Households that preserve their own vegetables, meat and fish need a pressure canner for the kitchen stove. Low-acid food is safe only after its sealed jars have been held in steam at up to 121 °C. The user puts in jars and a little water, closes the lid, drives out the air, holds one of three pressures, and opens the canner after it has cooled. At harvest time this happens several times a day, often far from a shop that sells spares, and the canner is expected to be handed down. It is washed in water, heated from below, and sometimes opened by someone in a hurry.

The maker is a cookware firm with casting, presswork, machining, welding, spinning, moulding, wire forming, heat treatment and finishing available in house or nearby, and the usual suppliers of instruments, fasteners and stock metal.

| Need | Target or limit |
|---|---|
| Yearly output | 20,000 |
| Load | 14 quart jars, each 96 mm across and 175 mm tall with its lid |
| Width, closed, over everything | at most 550 mm |
| Height, closed, over everything | at most 520 mm |
| Empty mass | at most 12 kg |
| Working pressures | 34, 69 and 103 kPa, each within 7 % |
| Proof pressure | 207 kPa, no lasting deformation |
| Emergency release | above 120 kPa and below 207 kPa |
| Lid unfastened at 103 kPa | must stay caught |
| Fasteners taken off to open | none; no tools |
| Perishable parts | at most one, changed by hand |
| Carrying when full | 350 N on the side handles together |
| Lifting the lid | 100 N |
| Service fittings | gauge 1/4 NPT, steam vent 1/8 NPT |

The designer's answer:

**Fourteen jars set the diameter**

All 14 jars in one layer need a circle of about 4.33 jar diameters, or 415 mm. With 86 mm a side for rim and handles, that makes 587 mm, which is too wide. Three layers of five need 3 × 175 = 525 mm for the jars alone, which is too tall. Two layers of seven need 3 × 96 = 288 mm across and about 370 mm of height, counted from the stove and including the racks.

So the pot is 299 mm across at the floor and 318 mm under its mouth, and 394 mm tall. The upper jars end about 24 mm below the rim. In a pot 40 mm shorter they would stand 16 mm above it, inside the domed lid, where one pushed out to the wall can touch the dome and the nuts could crack it. If the upper rack's 10 mm rim lands on the lower jars, the upper ones reach 378 mm, still below the lid's skirt, which ends at 386 mm. Two perforated aluminium racks, 288 mm across, keep the jars off the floor and separate the layers.

**What the steam does to the lid**

The lid seals on a circle 322 mm across, an area of 81,600 mm². The thrust is 8.4 kN at 103 kPa and 16.9 kN at proof. Six clamps share this at 2.8 kN each.

**A seam with nothing to perish**

A rubber ring would seal easily, but the emergency release is likely to use the one perishable part allowed. The seam is therefore metal on metal. Two flat faces would have to stay closed round a metre of seam between bolts 179 mm apart. A cone does better: at 15 degrees to the axis, and without friction, it presses the seam with 1/sin 15° = 3.9 times the axial force.

The pot carries the cone. The lid carries a short skirt crowned to a 40 mm radius, so they touch on one line, 4 mm under the rim. A 5 mm gap stays between the flanges, so that only the cone stops the lid. The faces are greased against galling.

**Clamps that stay on the pot**

Loose bolts would have to be taken off. Here six M8 bolts swing on 5 mm spring pins in forked lugs. Each enters an open slot in the lid and stops at the slot's closed end. Two turns of the wing nut free it, and it swings out and hangs. The weakest section of the bolt is its drilled eye: 2,800 N / 27.3 mm² = 103 MPa, or 147 with 1.2 kN of preload on top, against a yield of about 180 for soft low-carbon steel.

A washer stands still on the aluminium while the nut's narrow brass collar turns on it. This spares the lid's surface and keeps the friction radius small.

**Catching a lid that is opened too soon**

With the nuts undone, nothing on the bolts holds the lid. Three C-shaped hooks under it therefore slide beneath ledges on the lugs as the lid is turned clockwise. If the nuts come off under pressure, the lid rises 1.5 mm, leaks at the cone, and is caught. Each hook then takes 8.4 / 3 = 2.8 kN.

The hooks are 6 × 10 mm boron steel, hardened to about 38 HRC. Bending and tension give 2,800 × 10 / 60 + 2,800 / 60 = 513 MPa in a straight bar. The tight bend raises this to about 750 MPa, against a yield of roughly 1,000. Soft steel would open up. The M5 screw that holds each hook sees 2,800 / 14.2 = 197 MPa, so it must be ordered in A2-70, which yields at 450, not A2-50, at 210.

The lid comes free after about 4 degrees of turn. An arrow on the lid and a groove in the rim mark 6 degrees, and a hook meets a side bracket at 8.3.

**Pot and lid as castings**

In cast iron of the same thickness the pot's wall alone would weigh nearly 14 kg. In aluminium it weighs about 5.2. A drawn pot would need a rim, six lugs and two handle pads welded on, while a casting has them from the start. At 20,000 a year, gravity dies in A356 suit both pieces. High-pressure casting traps gas, which blisters in the heat treatment that the floor needs.

The floor is 6 mm thick. As a clamped plate of 140 mm radius it sees 0.75 × 0.207 × 140² / 6² = 85 MPa at proof. As cast, A356 yields at about 90 MPa; in the T6 condition, at about 165. A 4 mm floor would see 190 MPa and fail. The floor is recessed 1.5 mm, so that the pot stands on its outer ring when pressure bulges the floor, by an estimated 0.7 mm.

The wall, 5.0 to 6.1 mm thick, is lightly loaded at about 6 MPa, except at its foot, where the floor's edge bends it with up to 0.75 × 0.207 × 140² / 5² = 122 MPa at proof, still below 165. Its taper lets the casting leave the die. The rim is about 8 mm thick behind the sealing line. Rim, pads and seats are machined, and the cone and crown are ground while the piece turns, so that the marks run round the seam.

**One weight, three pressures**

A spring valve drifts as it ages, and a stack of rings gets lost. A single 103 g stainless disc has three sockets, each with a different seat. It lifts when pressure times seat area equals its 1.01 N. Seats of 3.5, 4.3 and 6.1 mm give 105, 69.6 and 34.6 kPa. It rests on the coned tip of a vent pipe whose 2.8 mm bore is straight, so that the user can look through it.

**When the vent blocks**

The release must open wide and stay open. A silicone plug sits in a 12 mm hole, held from inside by a thin flange that folds and lets it go. The hole has 18 times the area of the vent's bore. It lies behind the handle, on the side away from the user, who faces the gauge.

**Handles for hot metal**

All grips are phenolic, which does not soften at steam temperature. Each side grip turns on a steel sleeve clamped between the arms of a 3 × 18 mm S355 bracket. At 175 N a grip, twisting beside the bracket's screws gives about 100 MPa of shear, or 170 MPa equivalent, against a yield of 355. The top handle is moulded over two stainless legs, whose feet see about 100 MPa when the lid is lifted by the middle of the handle with 100 N, against a yield of 205.

**Other processes and bought parts**

Bolts and nut inserts are cold headed; brackets, legs, washers and racks are pressed; hooks are bent from flat wire. The vent pipe and weight are turned. Pins, screws, rods, dome nuts and the calibrated gauge are bought.

**Assembly**

The bolts are pinned into their forks, then the brackets and grips go on. The lid gets its handle, vent pipe, gauge and plug. The racks go in and the lid is lowered. The hooks are slid round the ledges into pockets under the lid and screwed fast from above. The wing nuts follow, then leak and proof tests, with the vent blanked off and, for proof, the plug held in, and last the weight.

**Check against the brief**

*Size and load.* Fourteen jars: met, all of them below the lid's skirt wherever they stand on the racks. Width: met, about 490 mm of 550 over the grips with their play. Height: met, 510.5 mm of 520 to the top handle. Mass: met as drawn, about 11.2 kg of 12; 0.5 mm more on the pot's wall adds nearly 0.5 kg, so the first castings must be weighed. The output of 20,000 suits the dies and press tools chosen; cost is not worked out.

*Pressure.* Working pressures: met by calculation, within 2 % at nominal size; the 7 % allowed lets the smallest seat be 0.08 mm too narrow, so seats must be gauged. Proof: to be tested; the floor and bolts stay below yield by calculation. Emergency release: to be tested. The estimate is 160 kPa, but 130 when greasy and 200 when baked dry, so the upper end is close to the limit and samples of each batch must be blown out.

*Opening.* Caught lid: missed until it locks, and the catch itself is to be tested. The ledges may yield in small spots, and a lid left short of its stop loads the hooks more. There is no detent to hold the lid at its stop, so a hurried user could turn it free under the last of the steam. Hook and ledge need a step that locks them while the lid is raised, to be worked out within its 1.5 mm of lift. It must not move the load out to the hooks' tips, which would bring them to yield. No fastener or tool: missed. A greased cone comes free by hand, but one washed dry can stick and need levering. Hand-turned screws, captive in new lugs on the lid above the handle pads, must push it off the pot and be wound back before it turns; their size depends on the grip of a dry cone, still to be measured. Perishable parts: met, the plug alone, pushed in by hand.

*Handling and service.* Side handles and lid handle: met by calculation. Service threads: met, 1/4 and 1/8 NPT. Long life: not shown; fatigue at the floor's edge, wear of the cone, and rust where nickel rubs off bolts and hooks need a test of repeated heating and washing.

Two more weak spots remain. Nuts washed dry clamp with only about 0.64 kN at 3 N m, so the seam may weep from about 120 kPa, before the plug releases. Greased, they reach 1.2 kN at 2 N m and hold past the release, so the user must be told to grease the threads and the nuts' collars too. The thick rim and pads are also the hardest places to feed with metal, and the first castings must be cut up to show that they are sound.

**A lid turned too soon, a stuck cone**

The locking step and the push-off screws are not yet in the model that follows. Both hold up its release.

design.py (build123d, millimetres) builds the pieces and their assembly, and ends with product, the parts list, where each made piece names the folder of its shop programs. Its other words: bodies: what moves as one, the first standing still; joins: how the copies of a body hold; joints: a tree, each at 0 in the pose drawn; after: joints that move first; holds_by: the pair that keeps a setting, or hand, or load; loose: taken away before the rest moves; stops: copies that meet at the end of a range; order: each copy with the way it comes from, and how far; show: about six seconds of the product at work; set: formed after fitting; comes_out: pulls right out; carries: the load of its use; yearly: how many are made in a year; spec: the ratings, loads, sizes and flows of such a product; turn: leaves its place by turning. Part 1 of 2:

FILE: design.py
"""Cast aluminium pressure canner, 30 quart, with a metal-to-metal seal."""
from math import cos, radians, sin, sqrt, tan

from build123d import *


UP = (Align.CENTER, Align.CENTER, Align.MIN)
DOWN = (Align.CENTER, Align.CENTER, Align.MAX)
CAST_DRAFT, MOULD_DRAFT = 2, 1

# Pot. Its wall and the lid's dome are too large for the lathe: cast to size and polished
POT_H, FOOT_R, FOOT_EDGE = 394, 154.5, 3.5  # the upper jars end below the lid's skirt
NECK_R, NECK_Z = 164.5, 357
RIM_R, SHOULDER_R = 169.5, 18
BORE_R, FLOOR_R, FLOOR_T, FLOOR_FILLET = 159, 149.7, 6, 10
RECESS_R, RECESS_H = 142, 1.5  # under the floor, which sinks 0.7 at 1.03 bar: the pot still stands on its outer ring
FLOOR_Z = RECESS_H + FLOOR_T
POT_TURN = 45  # the pot is cast and machined with its pads on a diagonal, which leaves room for their feeders

# Seal: the lid's crowned skirt wedges into the pot's greased cone and springs both rims, so that the steam load goes to the bolts and
# the seam stays pressed. 0.64 kN a bolt (3 N m, dry) keeps it shut to 1.2 bar or more, 1.2 kN (2 N m, greased) past the plug's release
SEAL_ANGLE, SEAL_H, SEAL_LINE, SEAL_CROWN, SEAL_LEAD = 15, 12, 4, 40, 1  # they touch SEAL_LINE under the rim
SEAL_Z = POT_H - SEAL_H
PAD_X, PAD_W, PAD_FLARE, PAD_BLEND = 178, 54, 25, 15
STOCK = 2  # machined off the rim, pads, flange and port seats

# Clamps: r runs outward, t along the rim
CLAMP_ANGLES = [30 + 60 * i for i in range(6)]
HOOK_ANGLES = CLAMP_ANGLES[::2]
BOLT_R, PIN_Z, PIN_D, PIN_L = 179, 381.5, 5, 35
LUG_R, LUG_W, LUG_H, LUG_FLARE, LUG_BLEND, FORK_W = 190, 25, 19, 24, 5, 13
LEDGE_T, LEDGE_SLANT = 5.5, 15
RAMP_H, RAMP_ANGLE = 1, 45  # a short lead-in on the hook's toe: it draws a tilted lid down as it is turned
PIN_BOSS_T, PIN_BOSS_D = 19, 11
BOLT_D, BOLT_PITCH, BOLT_TIP, BOLT_THREAD = 8, 1.25, 40, 24
EYE_D, EYE_BELOW, EYE_ABOVE, EYE_CONE, EYE_HOLE = 10, 7, 10, 2.5, 5.4

# Lid: z from the underside of its flange
LID_Z, FLANGE_T, FLANGE_IN, DOME_H = POT_H + 5, 9, 168, 57.5
CROWN_R, CROWN_ARC, KNUCKLE_R, KNUCKLE_ARC = 390, 16.5, 75, 32
LID_WALL, SKIRT_H, SKIRT_IN, SKIRT_ROOT, INNER_ARC = 4.5, 13, 156, 2, 42
EAR_R, EAR_HALF, HOOK_EAR, EAR_FLARE, EAR_BLEND = 186, 15, 36, 15, 14
SLOT_W, SLOT_MOUTH, SLOT_PLAY = 9.5, 14, 0.2
PORT_X, PORT_SEAT, PORT_SEAT_D, PORT_PAD_D = 108, 40, 22, 18
PORT_BOSS_D, PORT_L = 26, 10
# The pipe threads taper 1 in 16 and are sealed with PTFE tape; they are drawn parallel
NPT_1_4, NPT_1_8 = (13.7, 1.411), (10.3, 0.941)  # 1/4 NPT and 1/8 NPT: major diameter and pitch
GAUGE_IN, VENT_IN = 10, 7  # how far they are screwed in: hand tight and three turns
PLUG_Y, PLUG_SEAT, PLUG_WELL = 62, 48.5, 18
PLUG_HOLE, PLUG_LAND, PLUG_EDGE, PLUG_BOSS_D, PLUG_RECESS = 12, 1.5, 0.3, 26, 3
ARROW_ANGLE, ARROW_R, ARROW_L, ARROW_W, ARROW_DEPTH = -59, 163, 12, 11, 0.8
UNLOCK, LID_TURN = 6, 8.3  # degrees back from locked: the hooks are well clear of the ledges, and one meets a side bracket
INDEX_ANGLE, INDEX_W = ARROW_ANGLE + UNLOCK, 0.8

# Bayonet hook: if the nuts are undone at 1.03 bar, the lid rises 1.5 and vents, and each hook holds 2.8 kN on 8 mm of flat toe
HOOK_T, HOOK_W, HOOK_H, HOOK_BEND, HOOK_R, HOOK_EDGE = 6, 10, 21, 3, 179, 0.5
HOOK_BACK, HOOK_LEG, HOOK_SCREW_T, HOOK_SCREW_D, HOOK_SCREW_L, HOOK_SCREW_HOLE = 38, 18, 26, 5, 12, 5.5
POCKET_W, POCKET_DEPTH, POCKET_CORNER = HOOK_W + 0.4, 3, 3  # under the ear: it keeps the hook from turning on its screw
POCKET_START, POCKET_END = HOOK_BACK - HOOK_LEG - POCKET_CORNER, HOOK_EAR + 10
LEDGE_TIP = HOOK_BACK - HOOK_T - 0.1 - (LUG_R - HOOK_R + HOOK_W / 2) * tan(radians(LEDGE_SLANT))  # the hook's back stops on the ledge
LEDGE_FLAT, LEDGE_RELIEF = HOOK_BACK - HOOK_T - HOOK_BEND, 2.5  # the ledge bears flat right up to the hook's bend, and is relieved over it

# Wing nut: z from the face that bears on the ear
NUT_Z = LID_Z + FLANGE_T
WASHER_D, WASHER_T, HUB_Z, HUB_D, WING_Z, NUT_H, WING_ARCH = 21.5, 2, 2.5, 22, 9.5, 31.5, 75
WASHER_HOLE, WASHER_SINK = 10.2, 12  # the washer stands still on the ear, and the insert's narrow collar turns on it
COLLAR_D, COLLAR_T, INSERT_EDGE = 13.5, 2, 0.3
SPIGOT_D, SPIGOT_BORE, FLARE, FLARE_Z = 9.8, 8.4, 0.6, 0.2  # flared under the washer, which stays captive
WING_STEPS = [(30, 13.5, 0), (35, 12.3, 0.4), (39.5, 11.1, 0.8), (44, 9.9, 1.1), (48.5, 8.7, 1.4)]  # span, thickness, drop
HUB_STEPS = [(21, 22), (16.5, 27.5)]  # diameter, height
INSERT_D, INSERT_H, INSERT_THREAD, INSERT_HOLE = 12, 25, 17, 20
CORE_AT, CORE_L, CORE_W, CORE_DEPTH = 16.5, 8, 4.5, 13  # a pocket under each wing
NUT_TURNS = [25, 0, -5, -10, 0, -5]

# Top handle: z from the seats of its legs
LEG_SEAT, LEG_X, LEG_SCREW_X, LEG_T, LEG_W, LEG_BEND, LEG_SEAT_W = 53, 60.5, 49.5, 2, 14, 2, 16
LEG_H, TANG_L, TANG_HOLE, TANG_HOLE_AT, TANG_CORNER, LEG_BOSS_D, LEG_BOSS_L = 38.5, 13, 3, 4.5, 2, 18, 18
FOOT_SLOT = 7.8  # under the screw's head: the legs close in 0.4 each as the moulding shrinks
HANDLE_L, HANDLE_W, HANDLE_TOP, HANDLE_UNDER, HANDLE_ARCH = 133, 22, 58.5, 33, 135
HANDLE_CROWN, HANDLE_LAND, HANDLE_KEEL = 6.5, 1.5, 17
FINGERS = [(0, 39), (11, 41.5), (21.5, 39), (33, 39.5), (47, HANDLE_UNDER)]  # cusp, groove, cusp, groove, end

# Bosses under the lid: the middle of each face, and its diameter
BOSSES = [*[((x, 0, PORT_SEAT - PORT_L), PORT_BOSS_D) for x in (-PORT_X, PORT_X)],
          *[((x, 0, LEG_SEAT - LEG_BOSS_L), LEG_BOSS_D) for x in (-LEG_SCREW_X, LEG_SCREW_X)],
          ((0, PLUG_Y, PLUG_SEAT - PLUG_LAND - PLUG_RECESS), PLUG_BOSS_D)]

# Side handles: x from the pad
SCREW_D, SCREW_L, SCREW_HOLE, SCREW_TAP, SCREW_DRILL = 6, 12, 6.6, 12, 14
STRAP_T, STRAP_W, STRAP_BEND, STRAP_SPLAY = 3, 18, 8, 55
STRAP_BASE, STRAP_SCREWS, GRIP_X, GRIP_Z = 54, 26, 55, POT_H - STRAP_W / 2
GRIP_L, GRIP_D, GRIP_NECK, GRIP_END, GRIP_LIP, GRIP_WAIST = 85, 23.5, 17.5, 21.5, 3, 12
GRIP_BORE, GRIP_MOUTH, GRIP_PLAY, ROD_L = 10.3, 11.1, 0.8, 105
SLEEVE_D, SLEEVE_WALL, SLEEVE_L = 10, 1.5, GRIP_L + GRIP_PLAY  # the nuts clamp the arms on the sleeve, which carries the grip

# Vent pipe and weight
HEX_AF, HEX_H, HEX_LAND, HEX_CHAMFER, STEM_D = 11.11, 5, 10.7, 0.6, 7.5  # 7/16 inch spanner
VENT_LIFT, VENT_BORE, TIP_D, TIP_ANGLE = 2.5, 2.8, 3.2, 30  # the bore is straight, with no step for food to lodge on
VENT_THREAD = VENT_LIFT + VENT_IN
RELIEF_W, RELIEF_D, VENT_CHAMFER = 2, 8.8, 0.8
WEIGHT_D, WEIGHT_T, WEIGHT_Z, WEIGHT_TURN, WEIGHT_EDGE = 38, 14, 29, 45, 0.6
GROOVE_W, GROOVE_DEPTH, DOT_D, DOT_R, SOCKET_D = 1, 1, 3.2, 15, 8.5
SOCKET_DEPTH, SEAT_DEPTH, DRILL_POINT = 12.5, 16.4, 118
SEATS = {270: 3.5, 30: 4.3, 150: 6.1}  # 103 g on these seats lifts at 105, 69 and 34 kPa (15, 10 and 5 psi)
MARKS = {270: 3, 30: 2, 150: 1}
MARK_D, MARK_DEPTH, MARK_R, MARK_STEP = 1.5, 0.3, 16, 9

# Overpressure plug, 40 Shore A: its flange folds through the hole at 1.6 bar (1.3 greasy, 2.0 baked dry); samples of each batch are blown out
PLUG_BEAD, PLUG_DOME, PLUG_LIP = 13.5, 3.3, 0.8
PLUG_NECK, PLUG_FLANGE, PLUG_FLANGE_T, PLUG_HOLLOW, PLUG_HOLLOW_H = PLUG_HOLE + 0.2, 15, 1.5, 6, 1.5

# Gauge, bought as a calibrated unit: it faces -y, and its origin is on the pointer's axis, above the port.
GAUGE_D, GAUGE_FRONT, GAUGE_BACK, BEZEL_L, BEZEL_STEP, LENS_T = 52, 21, 7, 11, 0.4, 1.5
SQUARE, SQUARE_H, SQUARE_TOP = 14, 10.5, -24
SOCKET_THREAD, SOCKET_BORE, BACK_SCREW_D = 13, 3, 5.5
GAUGE_Z = SOCKET_THREAD - GAUGE_IN + SQUARE_H - SQUARE_TOP
DIAL_R, DIAL_Y, DIAL_T, DIAL_SCREW_D, DIAL_SCREWS = 23, 14.5, 0.8, 2.6, [(-4.5, -15.5), (4.5, -15.5)]
SCALE_ZERO, SCALE_SWEEP, TICK_L, TICK_W = 175, 170, 1.8, 0.4
SCALES = [(18.5, 30, SCALE_SWEEP), (11, 20, SCALE_SWEEP * 29 / 30)]  # radius, steps and sweep: 30 psi, 2 bar
TAIL_L, TAIL_W, POINTER_HUB = 9, 5.5, 5

# Racks
RACK_D, RACK_H, RACK_T, RACK_BEND, RACK_HOLE, RACK_PITCH, RACK_RINGS = 288, 10, 1.5, 3, 10, 30, 4
RACK_Z = FLOOR_Z + RACK_H + 0.9  # its rim stands a little way up the floor's fillet


def polar(r, angle):
    return r * cos(radians(angle)), r * sin(radians(angle))


def slope(angle):
    return tan(radians(angle))


def seal_r(z):
    """Radius of the sealing cone at height z above the stove."""
    return BORE_R + (z - SEAL_Z) * slope(SEAL_ANGLE)


def skirt_r(z):
    """Radius of the lid's crowned skirt at z under its flange; the crown touches the cone from inside."""
    line, (out, down) = POT_H - SEAL_LINE, polar(SEAL_CROWN, SEAL_ANGLE)
    return seal_r(line) - out + sqrt(SEAL_CROWN ** 2 - (line - LID_Z + down - z) ** 2)


def on_rim(sketch):
    """The corners where lugs or ears leave the round rim."""
    return sketch.vertices().filter_by(lambda v: abs(Vector(v).length - RIM_R) < 0.01 and abs(v.Y) > 0.01)


def flared(r, t0, t1, flare, depth=35):
    """A lug or ear in plan: its face at r runs from t0 to t1, and it widens toward the rim."""
    grow = depth * slope(flare)
    return [(r - depth, t0 - grow), (r, t0), (r, t1), (r - depth, t1 + grow)]


def drilled(d, depth):
    """A blind hole down from z = 0, with the drill's point."""
    with BuildPart(mode=Mode.PRIVATE) as hole:
        with BuildSketch(Plane.XZ):
            Polygon((0, 0), (0, -depth - d / 2 / slope(DRILL_POINT / 2)), (d / 2, -depth), (d / 2, 0), align=None)
        revolve(axis=Axis.Z)
    return hole.part


def pot_body():
    """The pot before its pads are milled and its holes drilled."""
    with BuildSketch(Plane.XY.offset(POT_H)) as rim:
        Circle(RIM_R)
        with PolarLocations(0, 2):
            Polygon(*flared(PAD_X + STOCK, -PAD_W / 2, PAD_W / 2, PAD_FLARE), align=None)
        fillet(on_rim(rim), PAD_BLEND)
        with PolarLocations(0, 6, CLAMP_ANGLES[0]):
            Polygon(*flared(LUG_R, -LUG_W / 2, LUG_W / 2, LUG_FLARE), align=None)
        fillet([v for v in on_rim(rim) if abs(v.Y) > PAD_W], LUG_BLEND)
        with PolarLocations(LUG_R, 6, CLAMP_ANGLES[0]):
            RectangleRounded(2 * (LUG_R - RIM_R) - 1, FORK_W, 3, mode=Mode.SUBTRACT)
        fillet([v for v in rim.vertices() if Vector(v).length > LUG_R], 2)
    with BuildPart() as ledge:
        with BuildSketch(Plane.XY.offset(POT_H)) as plan:
            Polygon(*flared(LUG_R, FORK_W - 4, LEDGE_TIP, LEDGE_SLANT, 27)[1:], (LUG_R - 27, FORK_W - 4), align=None)
            fillet(plan.vertices().sort_by_distance((LUG_R, LEDGE_TIP))[0], 2)
        extrude(amount=-LEDGE_T, taper=CAST_DRAFT)
        with BuildSketch(Plane.YZ), Locations((LEDGE_FLAT, POT_H - LEDGE_T)):
            Polygon((0, 0), (2 * HOOK_BEND, 0), (2 * HOOK_BEND, LEDGE_RELIEF), (LEDGE_RELIEF, LEDGE_RELIEF), align=None)
        extrude(amount=LUG_R, mode=Mode.SUBTRACT)
        with BuildSketch(Plane.XZ.offset(-PIN_BOSS_T)), Locations((BOLT_R, PIN_Z)):
            Circle(PIN_BOSS_D / 2)
            Trapezoid(PIN_BOSS_D, POT_H - PIN_Z - 1, 90 + CAST_DRAFT, align=UP[1:])
        extrude(amount=PIN_BOSS_T - FORK_W + 3)
    with BuildPart() as pot:
        extrude(rim.sketch, amount=POT_H - NECK_Z, dir=(0, 0, -1), taper=CAST_DRAFT)
        with BuildSketch(Plane.XZ) as shoulder:
            with Locations((NECK_R, POT_H - LUG_H)):
                Rectangle(50, 50, align=(Align.MIN, Align.MAX))
            fillet(shoulder.vertices().sort_by_distance((0, POT_H))[0], SHOULDER_R)
        revolve(axis=Axis.Z, mode=Mode.SUBTRACT)
        Cone(FOOT_R, NECK_R, NECK_Z, align=UP)
        fillet(pot.edges().sort_by(Axis.Z)[0], FOOT_EDGE)
        with PolarLocations(0, 6, CLAMP_ANGLES[0]):
            add(ledge.part)
        roots = pot.edges().filter_by(Plane.XY).filter_by_position(Axis.Z, POT_H - LEDGE_T - 0.1, POT_H - LEDGE_T + 0.1)
        fillet([e for e in roots if Vector(e.center().X, e.center().Y).length < BOLT_R + 3 and e.length < 15], 1.5)
        with BuildSketch(Plane.XZ) as room:
            lip = POT_H - SEAL_LEAD
            Polygon((0, FLOOR_Z), (FLOOR_R, FLOOR_Z), (BORE_R, SEAL_Z), (seal_r(lip), lip), (seal_r(lip) + SEAL_LEAD, POT_H), (0, POT_H), align=None)
            fillet(room.vertices().group_by(Axis.Y)[0].sort_by(Axis.X)[-1], FLOOR_FILLET)
        revolve(axis=Axis.Z, mode=Mode.SUBTRACT)
        Cylinder(RECESS_R, RECESS_H, align=UP, mode=Mode.SUBTRACT)
        with Locations(Rot(0, 0, INDEX_ANGLE) * Pos(RIM_R, 0, POT_H) * Rot(0, CAST_DRAFT, 0) * Rot(0, 0, 45)):
            Box(INDEX_W / sqrt(2), INDEX_W / sqrt(2), 2 * (POT_H - NECK_Z), mode=Mode.SUBTRACT)
    return pot.part


def make_pot():
    with BuildPart() as pot:
        add(pot_body(), rotation=(0, 0, POT_TURN))
        with PolarLocations(BOLT_R, 6, POT_TURN + CLAMP_ANGLES[0]), Locations((0, 0, PIN_Z)):
            Cylinder(PIN_D / 2, 50, rotation=(90, 0, 0), mode=Mode.SUBTRACT)
        with PolarLocations(PAD_X, 2, POT_TURN), Locations((0, 0, GRIP_Z)):
            Box(2 * STOCK, 2 * PAD_W, 2 * LUG_H, align=(Align.MIN, Align.CENTER, Align.CENTER), mode=Mode.SUBTRACT)
            with GridLocations(0, STRAP_SCREWS, 1, 2):
                add(drilled(SCREW_D, SCREW_DRILL), rotation=(0, 90, 0), mode=Mode.SUBTRACT)
    return pot.part


def dome_line(wall, knuckle_arc):
    """Crown and knuckle of the lid, so far under its top face."""
    with BuildLine(mode=Mode.PRIVATE) as line:
        crown = CenterArc((0, DOME_H - CROWN_R), CROWN_R - wall, 90, -CROWN_ARC)
        knuckle = JernArc(crown @ 1, polar(1, -CROWN_ARC), KNUCKLE_R - wall, -knuckle_arc)
    return line.line, knuckle @ 1


def boss(d, height=22):
    """A cast boss that flares from its face toward the dome."""
    with BuildPart(mode=Mode.PRIVATE) as boss:
        with BuildSketch(Plane.XZ):
            with BuildLine():
                flank = TangentArc((d / 2, 0), (d / 2 + 5, height), tangent=(slope(2 * CAST_DRAFT), 1))
                Polyline(flank @ 1, (0, height), (0, 0), flank @ 0)
            make_face()
        revolve(axis=Axis.Z)
    return boss.part


def lid_body():
    """The lid before its seats and holes are cut."""
    with BuildSketch() as flange:
        Circle(RIM_R)
        for angle in CLAMP_ANGLES:
            Polygon(*flared(EAR_R, -EAR_HALF, HOOK_EAR if angle in HOOK_ANGLES else EAR_HALF, EAR_FLARE), align=None, rotation=angle)
        fillet(on_rim(flange), EAR_BLEND)
        slot_r = BOLT_R - BOLT_D / 2 - SLOT_PLAY + SLOT_W / 2
        with PolarLocations(slot_r, 6, CLAMP_ANGLES[0]):
            Circle(SLOT_W / 2, mode=Mode.SUBTRACT)
            Polygon((0, SLOT_W / 2), (0, -SLOT_W / 2), (EAR_R - slot_r, -SLOT_MOUTH / 2), (EAR_R - slot_r, SLOT_MOUTH / 2), align=None, mode=Mode.SUBTRACT)
    with BuildPart() as dome:
        with BuildSketch(Plane.XZ):
            with BuildLine():
                line, end = dome_line(0, KNUCKLE_ARC)
                add(line)
                TangentArc((FLANGE_IN, FLANGE_T), end, tangent=(-1, 0))
                Polyline((FLANGE_IN, FLANGE_T), (0, FLANGE_T), (0, DOME_H))
            make_face()
        revolve(axis=Axis.Z)
    with BuildPart() as arrow:
        with BuildSketch():
            head, shaft = ARROW_L / 2, ARROW_W / 5
            with Locations(Rot(0, 0, ARROW_ANGLE) * Pos(ARROW_R, 0)):
                Polygon((0, 0), (-head, ARROW_W / 2), (-head, shaft), (-ARROW_L, shaft), (-ARROW_L, -shaft), (-head, -shaft), (-head, -ARROW_W / 2), align=None)
        extrude(amount=DOME_H)
        add(dome.part.moved(Pos(0, 0, -ARROW_DEPTH)), mode=Mode.SUBTRACT)
        split(bisect_by=Plane.XY.offset(FLANGE_T - ARROW_DEPTH))
    with BuildPart() as room:
        with BuildSketch(Plane.XZ.rotated((0, 0, -90))):
            with BuildLine():
                line, end = dome_line(LID_WALL, INNER_ARC)
                add(line)
                Polyline(end, (SKIRT_IN, -SKIRT_H), (0, -SKIRT_H), (0, DOME_H - LID_WALL))
            make_face()
        revolve(axis=Axis.Z)
        for place, d in BOSSES:
            with Locations(place):
                add(boss(d), rotation=(0, 0, 90), mode=Mode.SUBTRACT)
        fillet(room.edges().filter_by(GeomType.BSPLINE), 2)
    with BuildPart() as lid:
        extrude(flange.sketch, amount=FLANGE_T, dir=(0, 0, 1), taper=CAST_DRAFT)
        add(dome.part)
        with PolarLocations(PORT_X, 2), Locations((0, 0, PORT_SEAT)):
            Cone(PORT_PAD_D / 2 + 4, PORT_PAD_D / 2, 4, align=DOWN)
        with BuildSketch(Plane.XZ):
            with BuildLine():
                crown = ThreePointArc([(skirt_r(z), z) for z in (SEAL_LEAD - SKIRT_H, -SKIRT_H / 2, -SKIRT_ROOT)])
                root = RadiusArc(crown @ 1, (skirt_r(-SKIRT_ROOT) + SKIRT_ROOT, 0), SKIRT_ROOT)
                Polyline(root @ 1, (0, 0), (0, -SKIRT_H), ((crown @ 0).X - SEAL_LEAD, -SKIRT_H), crown @ 0)
            make_face()
        revolve(axis=Axis.Z)
        add([room.part, arrow.part], mode=Mode.SUBTRACT)
    return lid.part


def make_lid():
    with BuildPart() as lid:
        add(lid_body())
        for x, (d, _) in ((-PORT_X, NPT_1_4), (PORT_X, NPT_1_8)):
            with Locations((x, 0, PORT_SEAT)):
                Cylinder(PORT_SEAT_D / 2, 10, align=UP, mode=Mode.SUBTRACT)
                Hole(d / 2, PORT_L + 1)
        with Locations((0, PLUG_Y, PLUG_SEAT)):
            Cylinder(PLUG_WELL / 2, 10, align=UP, mode=Mode.SUBTRACT)
            Hole(PLUG_HOLE / 2, PLUG_LAND + 1)
            with Locations((0, 0, -PLUG_LAND)):
                Cylinder(PLUG_WELL / 2, PLUG_RECESS + 1, align=DOWN, mode=Mode.SUBTRACT)
        chamfer(lid.edges().filter_by(GeomType.CIRCLE).filter_by(lambda e: abs(e.radius - PLUG_HOLE / 2) < 0.01), PLUG_EDGE)
        with PolarLocations(LEG_SCREW_X, 2), Locations((0, 0, LEG_SEAT)):
            Cylinder(LEG_SEAT_W / 2, 5, align=UP, mode=Mode.SUBTRACT)
            Box(LEG_SEAT_W, LEG_SEAT_W, 5, align=(Align.MIN, *UP[1:]), mode=Mode.SUBTRACT)
            add(drilled(SCREW_D, SCREW_DRILL), mode=Mode.SUBTRACT)
        with PolarLocations(0, 3, HOOK_ANGLES[0]), Locations((HOOK_R, HOOK_SCREW_T, FLANGE_T)):
            Hole(HOOK_SCREW_HOLE / 2, FLANGE_T)
        with BuildSketch(), PolarLocations(HOOK_R, 3, HOOK_ANGLES[0]), Locations((0, POCKET_START)):
            RectangleRounded(POCKET_W, POCKET_END - POCKET_START, POCKET_CORNER, align=UP[1:])
        extrude(amount=POCKET_DEPTH, mode=Mode.SUBTRACT)
    return lid.part

def make_swing_bolt():
    """Its origin is on the pivot."""
    with BuildPart() as bolt:
        with BuildSketch(Plane.XZ) as half:
            Polygon((0, -EYE_BELOW), (EYE_D / 2, -EYE_BELOW), (EYE_D / 2, EYE_ABOVE), (BOLT_D / 2, EYE_ABOVE + EYE_CONE), (BOLT_D / 2, BOLT_TIP), (0, BOLT_TIP), align=None)
            fillet(half.vertices().group_by(Axis.Y)[0].sort_by(Axis.X)[-1], 1)
            chamfer(half.vertices().group_by(Axis.Y)[-1].sort_by(Axis.X)[-1], 0.8)
        revolve(axis=Axis.Z)
        Cylinder(EYE_HOLE / 2, EYE_D + 2, rotation=(90, 0, 0), mode=Mode.SUBTRACT)
    return bolt.part

def insert_body():
    """The insert above the washer, without its hole."""
    with BuildPart() as body:
        with Locations((0, 0, WASHER_T)):
            Cylinder(COLLAR_D / 2, COLLAR_T, align=UP)
            Cylinder(INSERT_D / 2, INSERT_H - WASHER_T, align=UP)
        rims = body.edges().filter_by(GeomType.CIRCLE).group_by(Axis.Z)
        chamfer(rims[0] + rims[-1], INSERT_EDGE)
    return body.part


def make_nut_insert(flare=FLARE):
    spigot, bore = SPIGOT_D / 2, SPIGOT_BORE / 2
    with BuildPart() as insert:
        add(insert_body())
        add(drilled(BOLT_D, INSERT_HOLE), rotation=(180, 0, 0), mode=Mode.SUBTRACT)
        with BuildSketch(Plane.XZ):
            Polygon((bore + flare, FLARE_Z), (spigot + flare, FLARE_Z), (spigot, FLARE_Z + FLARE), (spigot, WASHER_T), (bore, WASHER_T), (bore, FLARE_Z + FLARE), align=None)
        revolve(axis=Axis.Z)
    return insert.part


def make_washer():
    with BuildPart() as washer:
        Cylinder(WASHER_D / 2, WASHER_T, align=UP)
        with Locations(Rot(180, 0, 0)):
            CounterSinkHole(WASHER_HOLE / 2, WASHER_SINK / 2, counter_sink_angle=90)
    return washer.part


def make_wing_nut():
    with BuildPart() as nut:
        for span, thick, drop in WING_STEPS:
            with BuildPart():
                with BuildSketch(Plane.XY.offset(WING_Z)):
                    RectangleRounded(thick, span, 0.9)
                extrude(amount=NUT_H - WING_Z, taper=MOULD_DRAFT)
                with Locations((0, 0, NUT_H - drop - WING_ARCH)):
                    Cylinder(WING_ARCH, HUB_D, rotation=(0, 90, 0), mode=Mode.INTERSECT)
        for d, top in [*HUB_STEPS, (HUB_D, HUB_Z)]:
            with BuildSketch(Plane.XY.offset(WING_Z)):
                Circle(d / 2)
            extrude(amount=top - WING_Z, taper=MOULD_DRAFT)
        with BuildSketch(Plane.XY.offset(WING_Z)), GridLocations(0, 2 * CORE_AT, 1, 2):
            SlotOverall(CORE_L, CORE_W, rotation=90)
        extrude(amount=CORE_DEPTH, taper=2 * MOULD_DRAFT, mode=Mode.SUBTRACT)
        add(insert_body(), mode=Mode.SUBTRACT)
    return nut.part


def strip(points, thick, width, radius):
    """A bent strip: its middle line runs through points in the XY plane, its width along z."""
    with BuildPart(mode=Mode.PRIVATE) as bent:
        with BuildSketch():
            with BuildLine():
                FilletPolyline(*points, radius=radius + thick / 2)
            trace(line_width=thick)
        extrude(amount=width / 2, both=True)
    return bent.part


def make_hook():
    """Its origin is in the ear's pocket, on the screw; its back lies toward +y."""
    back = HOOK_BACK - HOOK_SCREW_T
    tip, web, top, toe = back - HOOK_LEG, back - HOOK_T / 2, -HOOK_T / 2, HOOK_T / 2 - HOOK_H
    with BuildPart() as hook:
        add(Plane.YZ * strip([(tip, top), (web, top), (web, toe), (tip, toe)], HOOK_T, HOOK_W, HOOK_BEND))
        fillet([e for e in hook.edges() if abs(e.center().X) > 1 and e.center().Y > tip + 1], HOOK_EDGE)
        with BuildSketch(Plane.YZ), Locations((tip, HOOK_T - HOOK_H)):
            Polygon((0, 0), (0, -RAMP_H), (RAMP_H / slope(RAMP_ANGLE), 0), align=None)
        extrude(amount=HOOK_W, both=True, mode=Mode.SUBTRACT)
        Hole(HOOK_SCREW_D / 2, HOOK_T + 1)
    return hook.part


def make_handle_leg():
    """Its origin is on the seat, on the screw."""
    post, foot, tang = LEG_X - LEG_SCREW_X - LEG_T / 2, LEG_T / 2, LEG_H - LEG_T / 2
    tang_tip = LEG_X - LEG_SCREW_X - TANG_L
    with BuildPart() as leg:
        add(Plane.XZ * strip([(0, foot), (post, foot), (post, tang), (tang_tip, tang)], LEG_T, LEG_W, LEG_BEND))
        fillet(leg.edges().filter_by(Axis.Z).group_by(Axis.X)[0], TANG_CORNER)
        Cylinder(LEG_W / 2, LEG_T, align=UP)
        with BuildSketch():
            SlotOverall(FOOT_SLOT, SCREW_HOLE)
        extrude(amount=LEG_T, mode=Mode.SUBTRACT)
        with Locations((tang_tip + TANG_HOLE_AT, 0, LEG_H)):
            Hole(TANG_HOLE / 2, LEG_T)
    return leg.part


def handle_body():
    """The top handle without the room for its legs."""
    half, crease, keel = HANDLE_W / 2, HANDLE_TOP - HANDLE_CROWN, HANDLE_TOP - HANDLE_UNDER
    with BuildPart() as arch:
        with BuildSketch(Plane.YZ):
            with BuildLine():
                TangentArc((0, HANDLE_TOP), (half, crease), tangent=(1, 0))
                Polyline((half, crease), (half, crease - HANDLE_LAND), (half - keel * slope(HANDLE_KEEL), crease - keel), (0, crease - keel))
                mirror(about=Plane.YZ)
            make_face()
        revolve(axis=Axis((0, 0, HANDLE_TOP - HANDLE_ARCH), (0, 1, 0)))
    with BuildPart() as handle:
        with BuildSketch(Plane.XZ):
            with BuildLine():
                ThreePointArc(*FINGERS[:3])
                ThreePointArc(*FINGERS[2:])
                end = HANDLE_L / 2
                FilletPolyline(FINGERS[-1], (end, HANDLE_UNDER), (end, HANDLE_UNDER + 5), (end - 20, HANDLE_TOP + 5), (0, HANDLE_TOP + 5), radius=2)
                mirror(about=Plane.YZ)
            make_face()
        extrude(amount=half + 1, both=True, taper=3)
        add(arch.part, mode=Mode.INTERSECT)
    return handle.part


def make_top_handle():
    body, leg = handle_body(), make_handle_leg()
    with BuildPart() as handle:
        add(body)
        with PolarLocations(LEG_SCREW_X, 2):
            add(leg, mode=Mode.SUBTRACT)
    return handle.part


def strap_line():
    """The middle line of one arm of a side bracket."""
    base, arm = STRAP_T / 2, (SLEEVE_L + STRAP_T) / 2
    knee = base + (arm - STRAP_BASE / 2) * slope(STRAP_SPLAY)
    return [(base, STRAP_BASE / 2), (knee, arm), (GRIP_X, arm)]


def make_side_bracket():
    """Its origin is on the pad, between the screws."""
    arm = strap_line()
    with BuildPart() as bracket:
        add(strip([(x, -y) for x, y in arm[::-1]] + arm, STRAP_T, STRAP_W, STRAP_BEND))
        with Locations(*[(x, y * side) for x, y in arm[-1:] for side in (1, -1)]):
            Cylinder(STRAP_W / 2, STRAP_T, rotation=(90, 0, 0))
            Cylinder(SCREW_HOLE / 2, STRAP_T, rotation=(90, 0, 0), mode=Mode.SUBTRACT)
        with GridLocations(0, STRAP_SCREWS, 1, 2):
            Cylinder(SCREW_HOLE / 2, 2 * STRAP_T, rotation=(0, 90, 0), mode=Mode.SUBTRACT)
    return bracket.part


def make_side_grip():
    end = GRIP_L / 2
    with BuildPart() as grip:
        with BuildSketch(Plane.XZ) as half:
            with BuildLine():
                lip = (GRIP_END / 2, end - GRIP_LIP)
                Spline((GRIP_D / 2, 0), (GRIP_NECK / 2, end - GRIP_WAIST), lip, tangents=((0, 1), (1, 1.5)))
                Polyline(lip, (GRIP_END / 2, end), (GRIP_MOUTH / 2, end), (GRIP_BORE / 2, 0))
                mirror(about=Plane.XZ)
            make_face()
            fillet(half.vertices().filter_by(lambda v: abs(v.X - GRIP_END / 2) < 0.01), 1)
        revolve(axis=Axis.Z)
    return grip.part


def make_grip_sleeve():
    with BuildPart() as sleeve:
        Cylinder(SLEEVE_D / 2, SLEEVE_L)
        Hole(SLEEVE_D / 2 - SLEEVE_WALL)
    return sleeve.part


def seat_r(d):
    """How far from the weight's middle the edge of a seat lies."""
    return WEIGHT_D / 2 - SOCKET_DEPTH - (SOCKET_D - d) / 2 / slope(DRILL_POINT / 2)


TIP_Z = WEIGHT_Z - VENT_LIFT - seat_r(SEATS[270]) + (SEATS[270] - TIP_D) / 2 / slope(TIP_ANGLE)
CONE_Z = TIP_Z - (STEM_D - TIP_D) / 2 / slope(TIP_ANGLE)


def make_vent_pipe():
    """Its origin is under the hexagon. The thread is 1/8 NPT."""
    thread, corner = NPT_1_8[0] / 2, HEX_AF / sqrt(3)
    with BuildPart() as pipe:
        with BuildSketch(Plane.XZ):
            Polygon((0, -VENT_THREAD), (thread - VENT_CHAMFER, -VENT_THREAD), (thread, VENT_CHAMFER - VENT_THREAD), (thread, -RELIEF_W), (RELIEF_D / 2, -RELIEF_W), (RELIEF_D / 2, 0), (corner, 0),
                    (corner, HEX_H - HEX_CHAMFER), (HEX_LAND / 2, HEX_H), (STEM_D / 2, HEX_H), (STEM_D / 2, CONE_Z), (TIP_D / 2, TIP_Z), (0, TIP_Z), align=None)
        revolve(axis=Axis.Z)
        with BuildSketch():
            RegularPolygon(HEX_AF / 2, 6, major_radius=False)
        extrude(amount=TIP_Z, both=True, mode=Mode.INTERSECT)
        Hole(VENT_BORE / 2)
    return pipe.part


def make_weight():
    """A disc about z; the socket for 15 psi opens toward -y."""
    with BuildPart() as weight:
        Cylinder(WEIGHT_D / 2, WEIGHT_T)
        chamfer(weight.edges().filter_by(GeomType.CIRCLE), WEIGHT_EDGE)
        with BuildSketch():
            Circle(WEIGHT_D / 2)
            Circle(WEIGHT_D / 2 - GROOVE_DEPTH, mode=Mode.SUBTRACT)
        extrude(amount=GROOVE_W / 2, both=True, mode=Mode.SUBTRACT)
        for angle, d in SEATS.items():
            with Locations(Plane(polar(WEIGHT_D / 2, angle), z_dir=polar(1, angle))):
                add([drilled(SOCKET_D, SOCKET_DEPTH), drilled(d, SEAT_DEPTH)], mode=Mode.SUBTRACT)
        with PolarLocations(DOT_R, 3, 90):
            Hole(DOT_D / 2)
        with Locations(*weight_marks()):
            add(drilled(MARK_D, MARK_DEPTH), mode=Mode.SUBTRACT)
    return weight.part


def weight_marks():
    return [(*polar(MARK_R, angle + MARK_STEP * (i - (count - 1) / 2)), WEIGHT_T / 2) for angle, count in MARKS.items() for i in range(count)]


def make_plug():
    """Its origin is on the seat under the lid."""
    neck, bead, flange, hollow = PLUG_NECK / 2, PLUG_BEAD / 2, PLUG_FLANGE / 2, PLUG_HOLLOW / 2
    with BuildPart() as plug:
        with BuildSketch(Plane.XZ):
            with BuildLine():
                top, roof = (0, PLUG_LAND + PLUG_DOME), (0, PLUG_HOLLOW_H - PLUG_FLANGE_T)
                TangentArc(top, (bead, PLUG_LAND + PLUG_LIP), tangent=(1, 0))
                Polyline((bead, PLUG_LAND + PLUG_LIP), (bead, PLUG_LAND), (neck, PLUG_LAND), (neck, 0), (flange, 0), (flange, -PLUG_FLANGE_T), (hollow, -PLUG_FLANGE_T))
                TangentArc(roof, (hollow, -PLUG_FLANGE_T), tangent=(1, 0))
                Line(roof, top)
            make_face()
        revolve(axis=Axis.Z)
    return plug.part


def make_rack():
    with BuildPart() as rack:
        Cylinder(RACK_D / 2, RACK_H, align=UP)
        fillet(rack.edges().sort_by(Axis.Z)[0], RACK_BEND + RACK_T)
        offset(amount=-RACK_T, openings=rack.faces().sort_by(Axis.Z)[-1])
        with Locations(*rack_holes()):
            Hole(RACK_HOLE / 2)
    return rack.part


def rack_holes():
    return [(0, 0)] + [polar(ring * RACK_PITCH, 60 * i / ring) for ring in range(1, RACK_RINGS + 1) for i in range(6 * ring)]


# Bought parts

def dial_plane(ahead=0):
    return Plane.XZ.offset(DIAL_Y + ahead)


def make_gauge_case():
    with BuildPart() as case:
        with BuildSketch(Plane.XZ.offset(-GAUGE_BACK)):
            Circle(GAUGE_D / 2 - BEZEL_STEP)
        extrude(amount=GAUGE_BACK + GAUGE_FRONT - BEZEL_L)
        extrude(Plane.XZ.offset(GAUGE_FRONT) * Face(Wire.make_circle(GAUGE_D / 2)), amount=-BEZEL_L)
        fillet([*case.edges().group_by(Axis.Y)[0], *case.edges().group_by(Axis.Y)[-1]], 1.5)
        with BuildSketch(dial_plane(-DIAL_T)):
            Circle(DIAL_R)
        extrude(amount=GAUGE_FRONT, mode=Mode.SUBTRACT)
        with BuildSketch(dial_plane(-DIAL_T)), Locations(*DIAL_SCREWS):
            Circle(DIAL_SCREW_D / 2)
        extrude(amount=DIAL_T + 1)
        with BuildSketch(Plane.XZ.offset(-GAUGE_BACK)), Locations(*DIAL_SCREWS):
            Circle(BACK_SCREW_D / 2)
        extrude(amount=-1.5)
        with Locations((0, 0, SQUARE_TOP)):
            Box(SQUARE, SQUARE, SQUARE_H, align=DOWN, mode=Mode.SUBTRACT)
    return case.part


def make_gauge_socket():
    """The thread is 1/4 NPT."""
    with BuildPart() as socket:
        with Locations((0, 0, SQUARE_TOP)):
            Box(SQUARE, SQUARE, SQUARE_H, align=DOWN)
        with Locations((0, 0, SQUARE_TOP - SQUARE_H - SOCKET_THREAD)):
            Cylinder(NPT_1_4[0] / 2, SOCKET_THREAD, align=UP)
            Cylinder(SOCKET_BORE / 2, SOCKET_THREAD, align=UP, mode=Mode.SUBTRACT)
    return socket.part


def make_gauge_dial():
    with BuildPart() as dial:
        with BuildSketch(dial_plane()):
            Circle(DIAL_R)
            with Locations((0, 0), *DIAL_SCREWS):
                Circle(DIAL_SCREW_D / 2, mode=Mode.SUBTRACT)
        extrude(amount=-DIAL_T)
        with BuildSketch(dial_plane()):
            for r, count, sweep in SCALES:
                with PolarLocations(r, count + 1, SCALE_ZERO, -sweep, endpoint=True):
                    Rectangle(TICK_L, TICK_W, align=(Align.MAX, Align.CENTER))
                with PolarLocations(r, count // 5 + 1, SCALE_ZERO, -sweep, endpoint=True):
                    Rectangle(2 * TICK_L, TICK_W, align=(Align.MAX, Align.CENTER))
        extrude(amount=-TICK_W, mode=Mode.SUBTRACT)
    return dial.part


def make_gauge_pointer():
    tip = SCALES[0][0]
    with BuildPart() as pointer:
        with BuildSketch(dial_plane(1.5)):
            Polygon((tip, -0.2), (tip, 0.2), (-3, 1), (-TAIL_L, TAIL_W / 2), (-TAIL_L, -TAIL_W / 2), (-3, -1), align=None, rotation=SCALE_ZERO)
            Circle(POINTER_HUB / 2)
        extrude(amount=0.6)
        with BuildSketch(dial_plane(0.1 - DIAL_T)):
            Circle(DIAL_SCREW_D / 2 - 0.05)
        extrude(amount=3.5)
    return pointer.part


def make_gauge_lens():
    with BuildPart() as lens:
        with BuildSketch(Plane.XZ.offset(GAUGE_FRONT - 0.5)):
            Circle(DIAL_R)
        extrude(amount=-LENS_T)
    return lens.part


def make_pivot_pin():
    """As the hole in the lug squeezes it."""
    with BuildPart() as pin:
        Cylinder(PIN_D / 2, PIN_L, rotation=(90, 0, 0))
        chamfer(pin.edges().filter_by(GeomType.CIRCLE), 0.4)
        Cylinder(PIN_D / 2 - 1, PIN_L, rotation=(90, 0, 0), mode=Mode.SUBTRACT)
        Box(0.5, PIN_L, PIN_D, align=DOWN, mode=Mode.SUBTRACT)
    return pin.part


def screw_blank(d, length, head_d, head_h):
    with BuildPart(mode=Mode.PRIVATE) as screw:
        with BuildSketch(Plane.XZ):
            with BuildLine():
                Polyline((head_d / 2, 0.5), (head_d / 2, 0), (d / 2, 0), (d / 2, -length), (0, -length), (0, head_h))
                TangentArc((0, head_h), (head_d / 2, 0.5), tangent=(1, 0))
            make_face()
        revolve(axis=Axis.Z)
    return screw.part


def make_button_screw():
    with BuildPart() as screw:
        add(screw_blank(SCREW_D, SCREW_L, 10.5, 3.7))
        with BuildSketch(Plane.XY.offset(1.2)):
            RegularPolygon(2, 6, major_radius=False)
        extrude(amount=3, mode=Mode.SUBTRACT)
    return screw.part


def make_hook_screw():
    with BuildPart() as screw:
        add(screw_blank(HOOK_SCREW_D, HOOK_SCREW_L, 9.5, 3.7))
        with Locations((0, 0, 2)):
            Box(10, 1.2, 3, align=UP, mode=Mode.SUBTRACT)
    return screw.part


def make_dome_nut():
    with BuildPart() as nut:
        with BuildSketch():
            RegularPolygon(5, 6, major_radius=False)
        extrude(amount=4.8)
        Cylinder(4.75, 12, align=UP)
        fillet(nut.edges().sort_by(Axis.Z)[-1], 4.7)
        Cylinder(SCREW_D / 2, 7.2, align=UP, mode=Mode.SUBTRACT)
    return nut.part


def make_grip_rod():
    with BuildPart() as rod:
        Cylinder(SCREW_D / 2, ROD_L, align=DOWN)
    return rod.part


CLAMPS = [Rot(0, 0, angle) * Pos(BOLT_R, 0, 0) for angle in CLAMP_ANGLES]
NUTS = [clamp * Pos(0, 0, NUT_Z) * Rot(0, 0, turn) for clamp, turn in zip(CLAMPS, NUT_TURNS)]
HOOKS = [Rot(0, 0, angle) * Pos(HOOK_R, HOOK_SCREW_T, LID_Z + POCKET_DEPTH) for angle in HOOK_ANGLES]
PADS = [Rot(0, 0, angle) * Pos(PAD_X, 0, GRIP_Z) for angle in (0, 180)]
GRIPS = [pad * Pos(GRIP_X, 0, 0) * Rot(90, 0, 0) for pad in PADS]
LEGS = [Rot(0, 0, angle) * Pos(LEG_SCREW_X, 0, LID_Z + LEG_SEAT) for angle in (0, 180)]
GAUGE = Pos(-PORT_X, 0, LID_Z + PORT_SEAT + GAUGE_Z)
PORT_Z = LID_Z + PORT_SEAT

if __name__ == "__main__":
    bolt, pin, insert, nut = make_swing_bolt(), make_pivot_pin(), make_nut_insert(), make_wing_nut()
    hook, hook_screw, leg, screw = make_hook(), make_hook_screw(), make_handle_leg(), make_button_screw()
    bracket, grip, sleeve, rod = make_side_bracket(), make_side_grip(), make_grip_sleeve(), make_grip_rod()
    washer, dome_nut, rack = make_washer(), make_dome_nut(), make_rack()
    assembly = Compound(children=[
        Rot(0, 0, -POT_TURN) * make_pot(),  # Pot-1
        Pos(0, 0, LID_Z) * make_lid(),  # Lid-1
        *[clamp * Pos(0, 0, PIN_Z) * bolt for clamp in CLAMPS],  # Swing bolt
        *[clamp * Pos(0, PIN_BOSS_T - PIN_L / 2, PIN_Z) * pin for clamp in CLAMPS],  # Pivot pin
        *[place * insert for place in NUTS],  # Nut insert
        *[place * nut for place in NUTS],  # Wing nut
        *[place * washer for place in NUTS],  # Washer
        *[place * hook for place in HOOKS],  # Hook
        *[place * Pos(0, 0, FLANGE_T - POCKET_DEPTH) * hook_screw for place in HOOKS],  # Hook screw
        Pos(0, 0, LID_Z + LEG_SEAT) * make_top_handle(),  # Top handle-1
        *[place * leg for place in LEGS],  # Handle leg
        *[place * Pos(0, 0, LEG_T) * screw for place in LEGS],  # Handle screw
        *[pad * bracket for pad in PADS],  # Side bracket
        *[pad * Pos(STRAP_T, side * STRAP_SCREWS / 2, 0) * Rot(0, 90, 0) * screw for pad in PADS for side in (-1, 1)],  # Bracket screw
        *[place * grip for place in GRIPS],  # Side grip
        *[place * sleeve for place in GRIPS],  # Grip sleeve
        *[place * Pos(0, 0, ROD_L / 2) * rod for place in GRIPS],  # Grip rod
        *[place * Rot(flip, 0, 0) * Pos(0, 0, SLEEVE_L / 2 + STRAP_T) * dome_nut for place in GRIPS for flip in (0, 180)],  # Dome nut
        Pos(PORT_X, 0, PORT_Z + VENT_LIFT) * make_vent_pipe(),  # Vent pipe-1
        Pos(PORT_X, 0, PORT_Z + WEIGHT_Z) * Rot(0, 0, WEIGHT_TURN) * Rot(90, 0, 0) * make_weight(),  # Regulator weight-1
        Pos(0, PLUG_Y, LID_Z + PLUG_SEAT - PLUG_LAND) * make_plug(),  # Overpressure plug-1
        GAUGE * make_gauge_socket(),  # Gauge socket-1
        GAUGE * make_gauge_case(),  # Gauge case-1
        GAUGE * make_gauge_dial(),  # Gauge dial-1
        GAUGE * make_gauge_pointer(),  # Gauge pointer-1
        GAUGE * make_gauge_lens(),  # Gauge lens-1
        Pos(0, 0, RACK_Z) * Rot(180, 0, 0) * rack,  # Rack-1
        Pos(0, 0, RACK_Z) * rack,  # Rack-2
    ])

GAUGE_UNIT = "geared steam gauge 2 inch, 0 to 30 psi, 1/4 NPT"
SIX = range(1, 7)


def at(place, *point):
    return list((place * Pos(*point)).position)


def thread(male, d, pitch, start, end):
    return {"male": male, "d": d, "pitch": pitch, "from": list(start), "to": list(end)}


def copies(name, count):
    return [f"{name}-{i + 1}" for i in range(count)]


def way(angle):
    return [*polar(1, angle), 0]


GAUGE_COPIES = ["Gauge socket-1", "Gauge case-1", "Gauge dial-1", "Gauge lens-1", "Gauge pointer-1"]
SLACK, NUT_OFF = 2 * 360, 11 * 360  # degrees: the nut clears the ear, and leaves the bolt
HANG, SWING = 180, 182.9  # the bolt hangs, and the first nut meets the wall

product = {
    "name": "Pressure canner, 30 quart",
    "yearly": 20000,
    "pieces": {
        # Pot and lid are heat treated to A356-T6
        "Pot": {"folder": "pot", "material": "aluminium A356", "finish": "polished aluminium"},
        "Lid": {"folder": "lid", "material": "aluminium A356", "finish": "polished aluminium",
                "threads": [thread(False, *NPT_1_8, (PORT_X, 0, PORT_SEAT), (PORT_X, 0, PORT_SEAT - PORT_L))]},
        "Swing bolt": {"folder": "swing_bolt", "material": "cold-heading steel C10C", "finish": "nickel",
                       "threads": [thread(True, BOLT_D, BOLT_PITCH, (0, 0, BOLT_TIP), (0, 0, BOLT_TIP - BOLT_THREAD))]},

        "Nut insert": {"folder": "nut_insert", "material": "brass C260", "finish": "nickel", "set": True,
                       "threads": [thread(False, BOLT_D, BOLT_PITCH, (0, 0, WASHER_T), (0, 0, INSERT_THREAD))]},
        "Washer": {"folder": "washer", "material": "stainless steel 304", "finish": "stainless steel"},
        "Wing nut": {"folder": "wing_nut", "material": "bakelite", "finish": "black plastic"},
        "Hook": {"folder": "hook", "material": "bolt steel 23MnB4", "finish": "nickel"},
        "Top handle": {"folder": "top_handle", "material": "bakelite", "finish": "black plastic"},
        "Handle leg": {"folder": "handle_leg", "material": "stainless steel 304", "finish": "stainless steel"},
        "Side bracket": {"folder": "side_bracket", "material": "structural steel S355", "finish": "nickel"},
        "Side grip": {"folder": "side_grip", "material": "bakelite", "finish": "black plastic"},
        "Grip sleeve": {"folder": "grip_sleeve", "material": "stainless steel 304", "finish": "stainless steel"},
        "Vent pipe": {"folder": "vent_pipe", "material": "stainless steel 303", "finish": "stainless steel",
                      "threads": [thread(True, *NPT_1_8, (0, 0, -RELIEF_W), (0, 0, -VENT_THREAD))]},
        "Regulator weight": {"folder": "weight", "material": "stainless steel 303", "finish": "stainless steel"},
        "Overpressure plug": {"folder": "plug", "material": "silicone", "finish": "black rubber"},
        "Rack": {"folder": "rack", "material": "aluminium 3003-H14", "finish": "aluminium"},
        "Pivot pin": {"bought": f"spring pin ISO 8752 {PIN_D} x {PIN_L}, stainless", "material": "stainless spring steel 301", "finish": "stainless steel"},
        "Hook screw": {"bought": f"slotted raised pan head screw M{HOOK_SCREW_D} x {HOOK_SCREW_L}, stainless A2", "material": "stainless steel 304", "finish": "stainless steel",
                       "threads": [thread(True, HOOK_SCREW_D, 0.8, (0, 0, 0), (0, 0, -HOOK_SCREW_L))]},
        "Handle screw": {"bought": f"ISO7380 M{SCREW_D}x{SCREW_L}", "material": "stainless steel 304", "finish": "stainless steel"},
        "Bracket screw": {"bought": f"ISO7380 M{SCREW_D}x{SCREW_L}", "material": "stainless steel 304", "finish": "stainless steel"},
        "Grip rod": {"bought": f"ROD M{SCREW_D}x{ROD_L}"},
        "Dome nut": {"bought": f"DIN1587 M{SCREW_D}", "finish": "nickel"},
        "Gauge socket": {"bought": GAUGE_UNIT, "material": "brass", "finish": "nickel",
                         "threads": [thread(True, *NPT_1_4, (0, 0, SQUARE_TOP - SQUARE_H), (0, 0, SQUARE_TOP - SQUARE_H - SOCKET_THREAD))]},
        "Gauge case": {"bought": GAUGE_UNIT, "material": "steel", "finish": "black paint", "grams": 55},
        "Gauge dial": {"bought": GAUGE_UNIT, "material": "aluminium", "finish": "light grey paint", "grams": 3},
        "Gauge pointer": {"bought": GAUGE_UNIT, "material": "aluminium", "finish": "black paint", "grams": 0.2},
        "Gauge lens": {"bought": GAUGE_UNIT, "material": "glass", "finish": "clear", "grams": 6},
    },
    "bodies": {
        "pot": ["Pot-1"],  # with the side grips, which can turn on their sleeves
        "lid": ["Lid-1", *copies("Hook", 3), *copies("Hook screw", 3), "Top handle-1", *copies("Handle leg", 2), *copies("Handle screw", 2),
                "Vent pipe-1", "Overpressure plug-1", *GAUGE_COPIES[:-1]],
        "weight": ["Regulator weight-1"],
        "pointer": ["Gauge pointer-1"],
        **{f"bolt {i}": [f"Swing bolt-{i}"] for i in SIX},
        **{f"nut {i}": [f"Nut insert-{i}", f"Wing nut-{i}", f"Washer-{i}"] for i in SIX},
    },
    "joins": [
        *[[f"Pivot pin-{i}", "Pot-1", "press"] for i in SIX],
        *[[f"Wing nut-{i}", f"Nut insert-{i}", "overmould"] for i in SIX],
        *[["Top handle-1", name, "overmould"] for name in copies("Handle leg", 2)],
        ["Overpressure plug-1", "Lid-1", "snap"],  # its soft bead is pushed through the hole
        ["Rack-1", "Pot-1", "rests"],
        ["Rack-2", "Rack-1", "rests"],  # as packed; in use it lies on the lower layer of jars
    ],
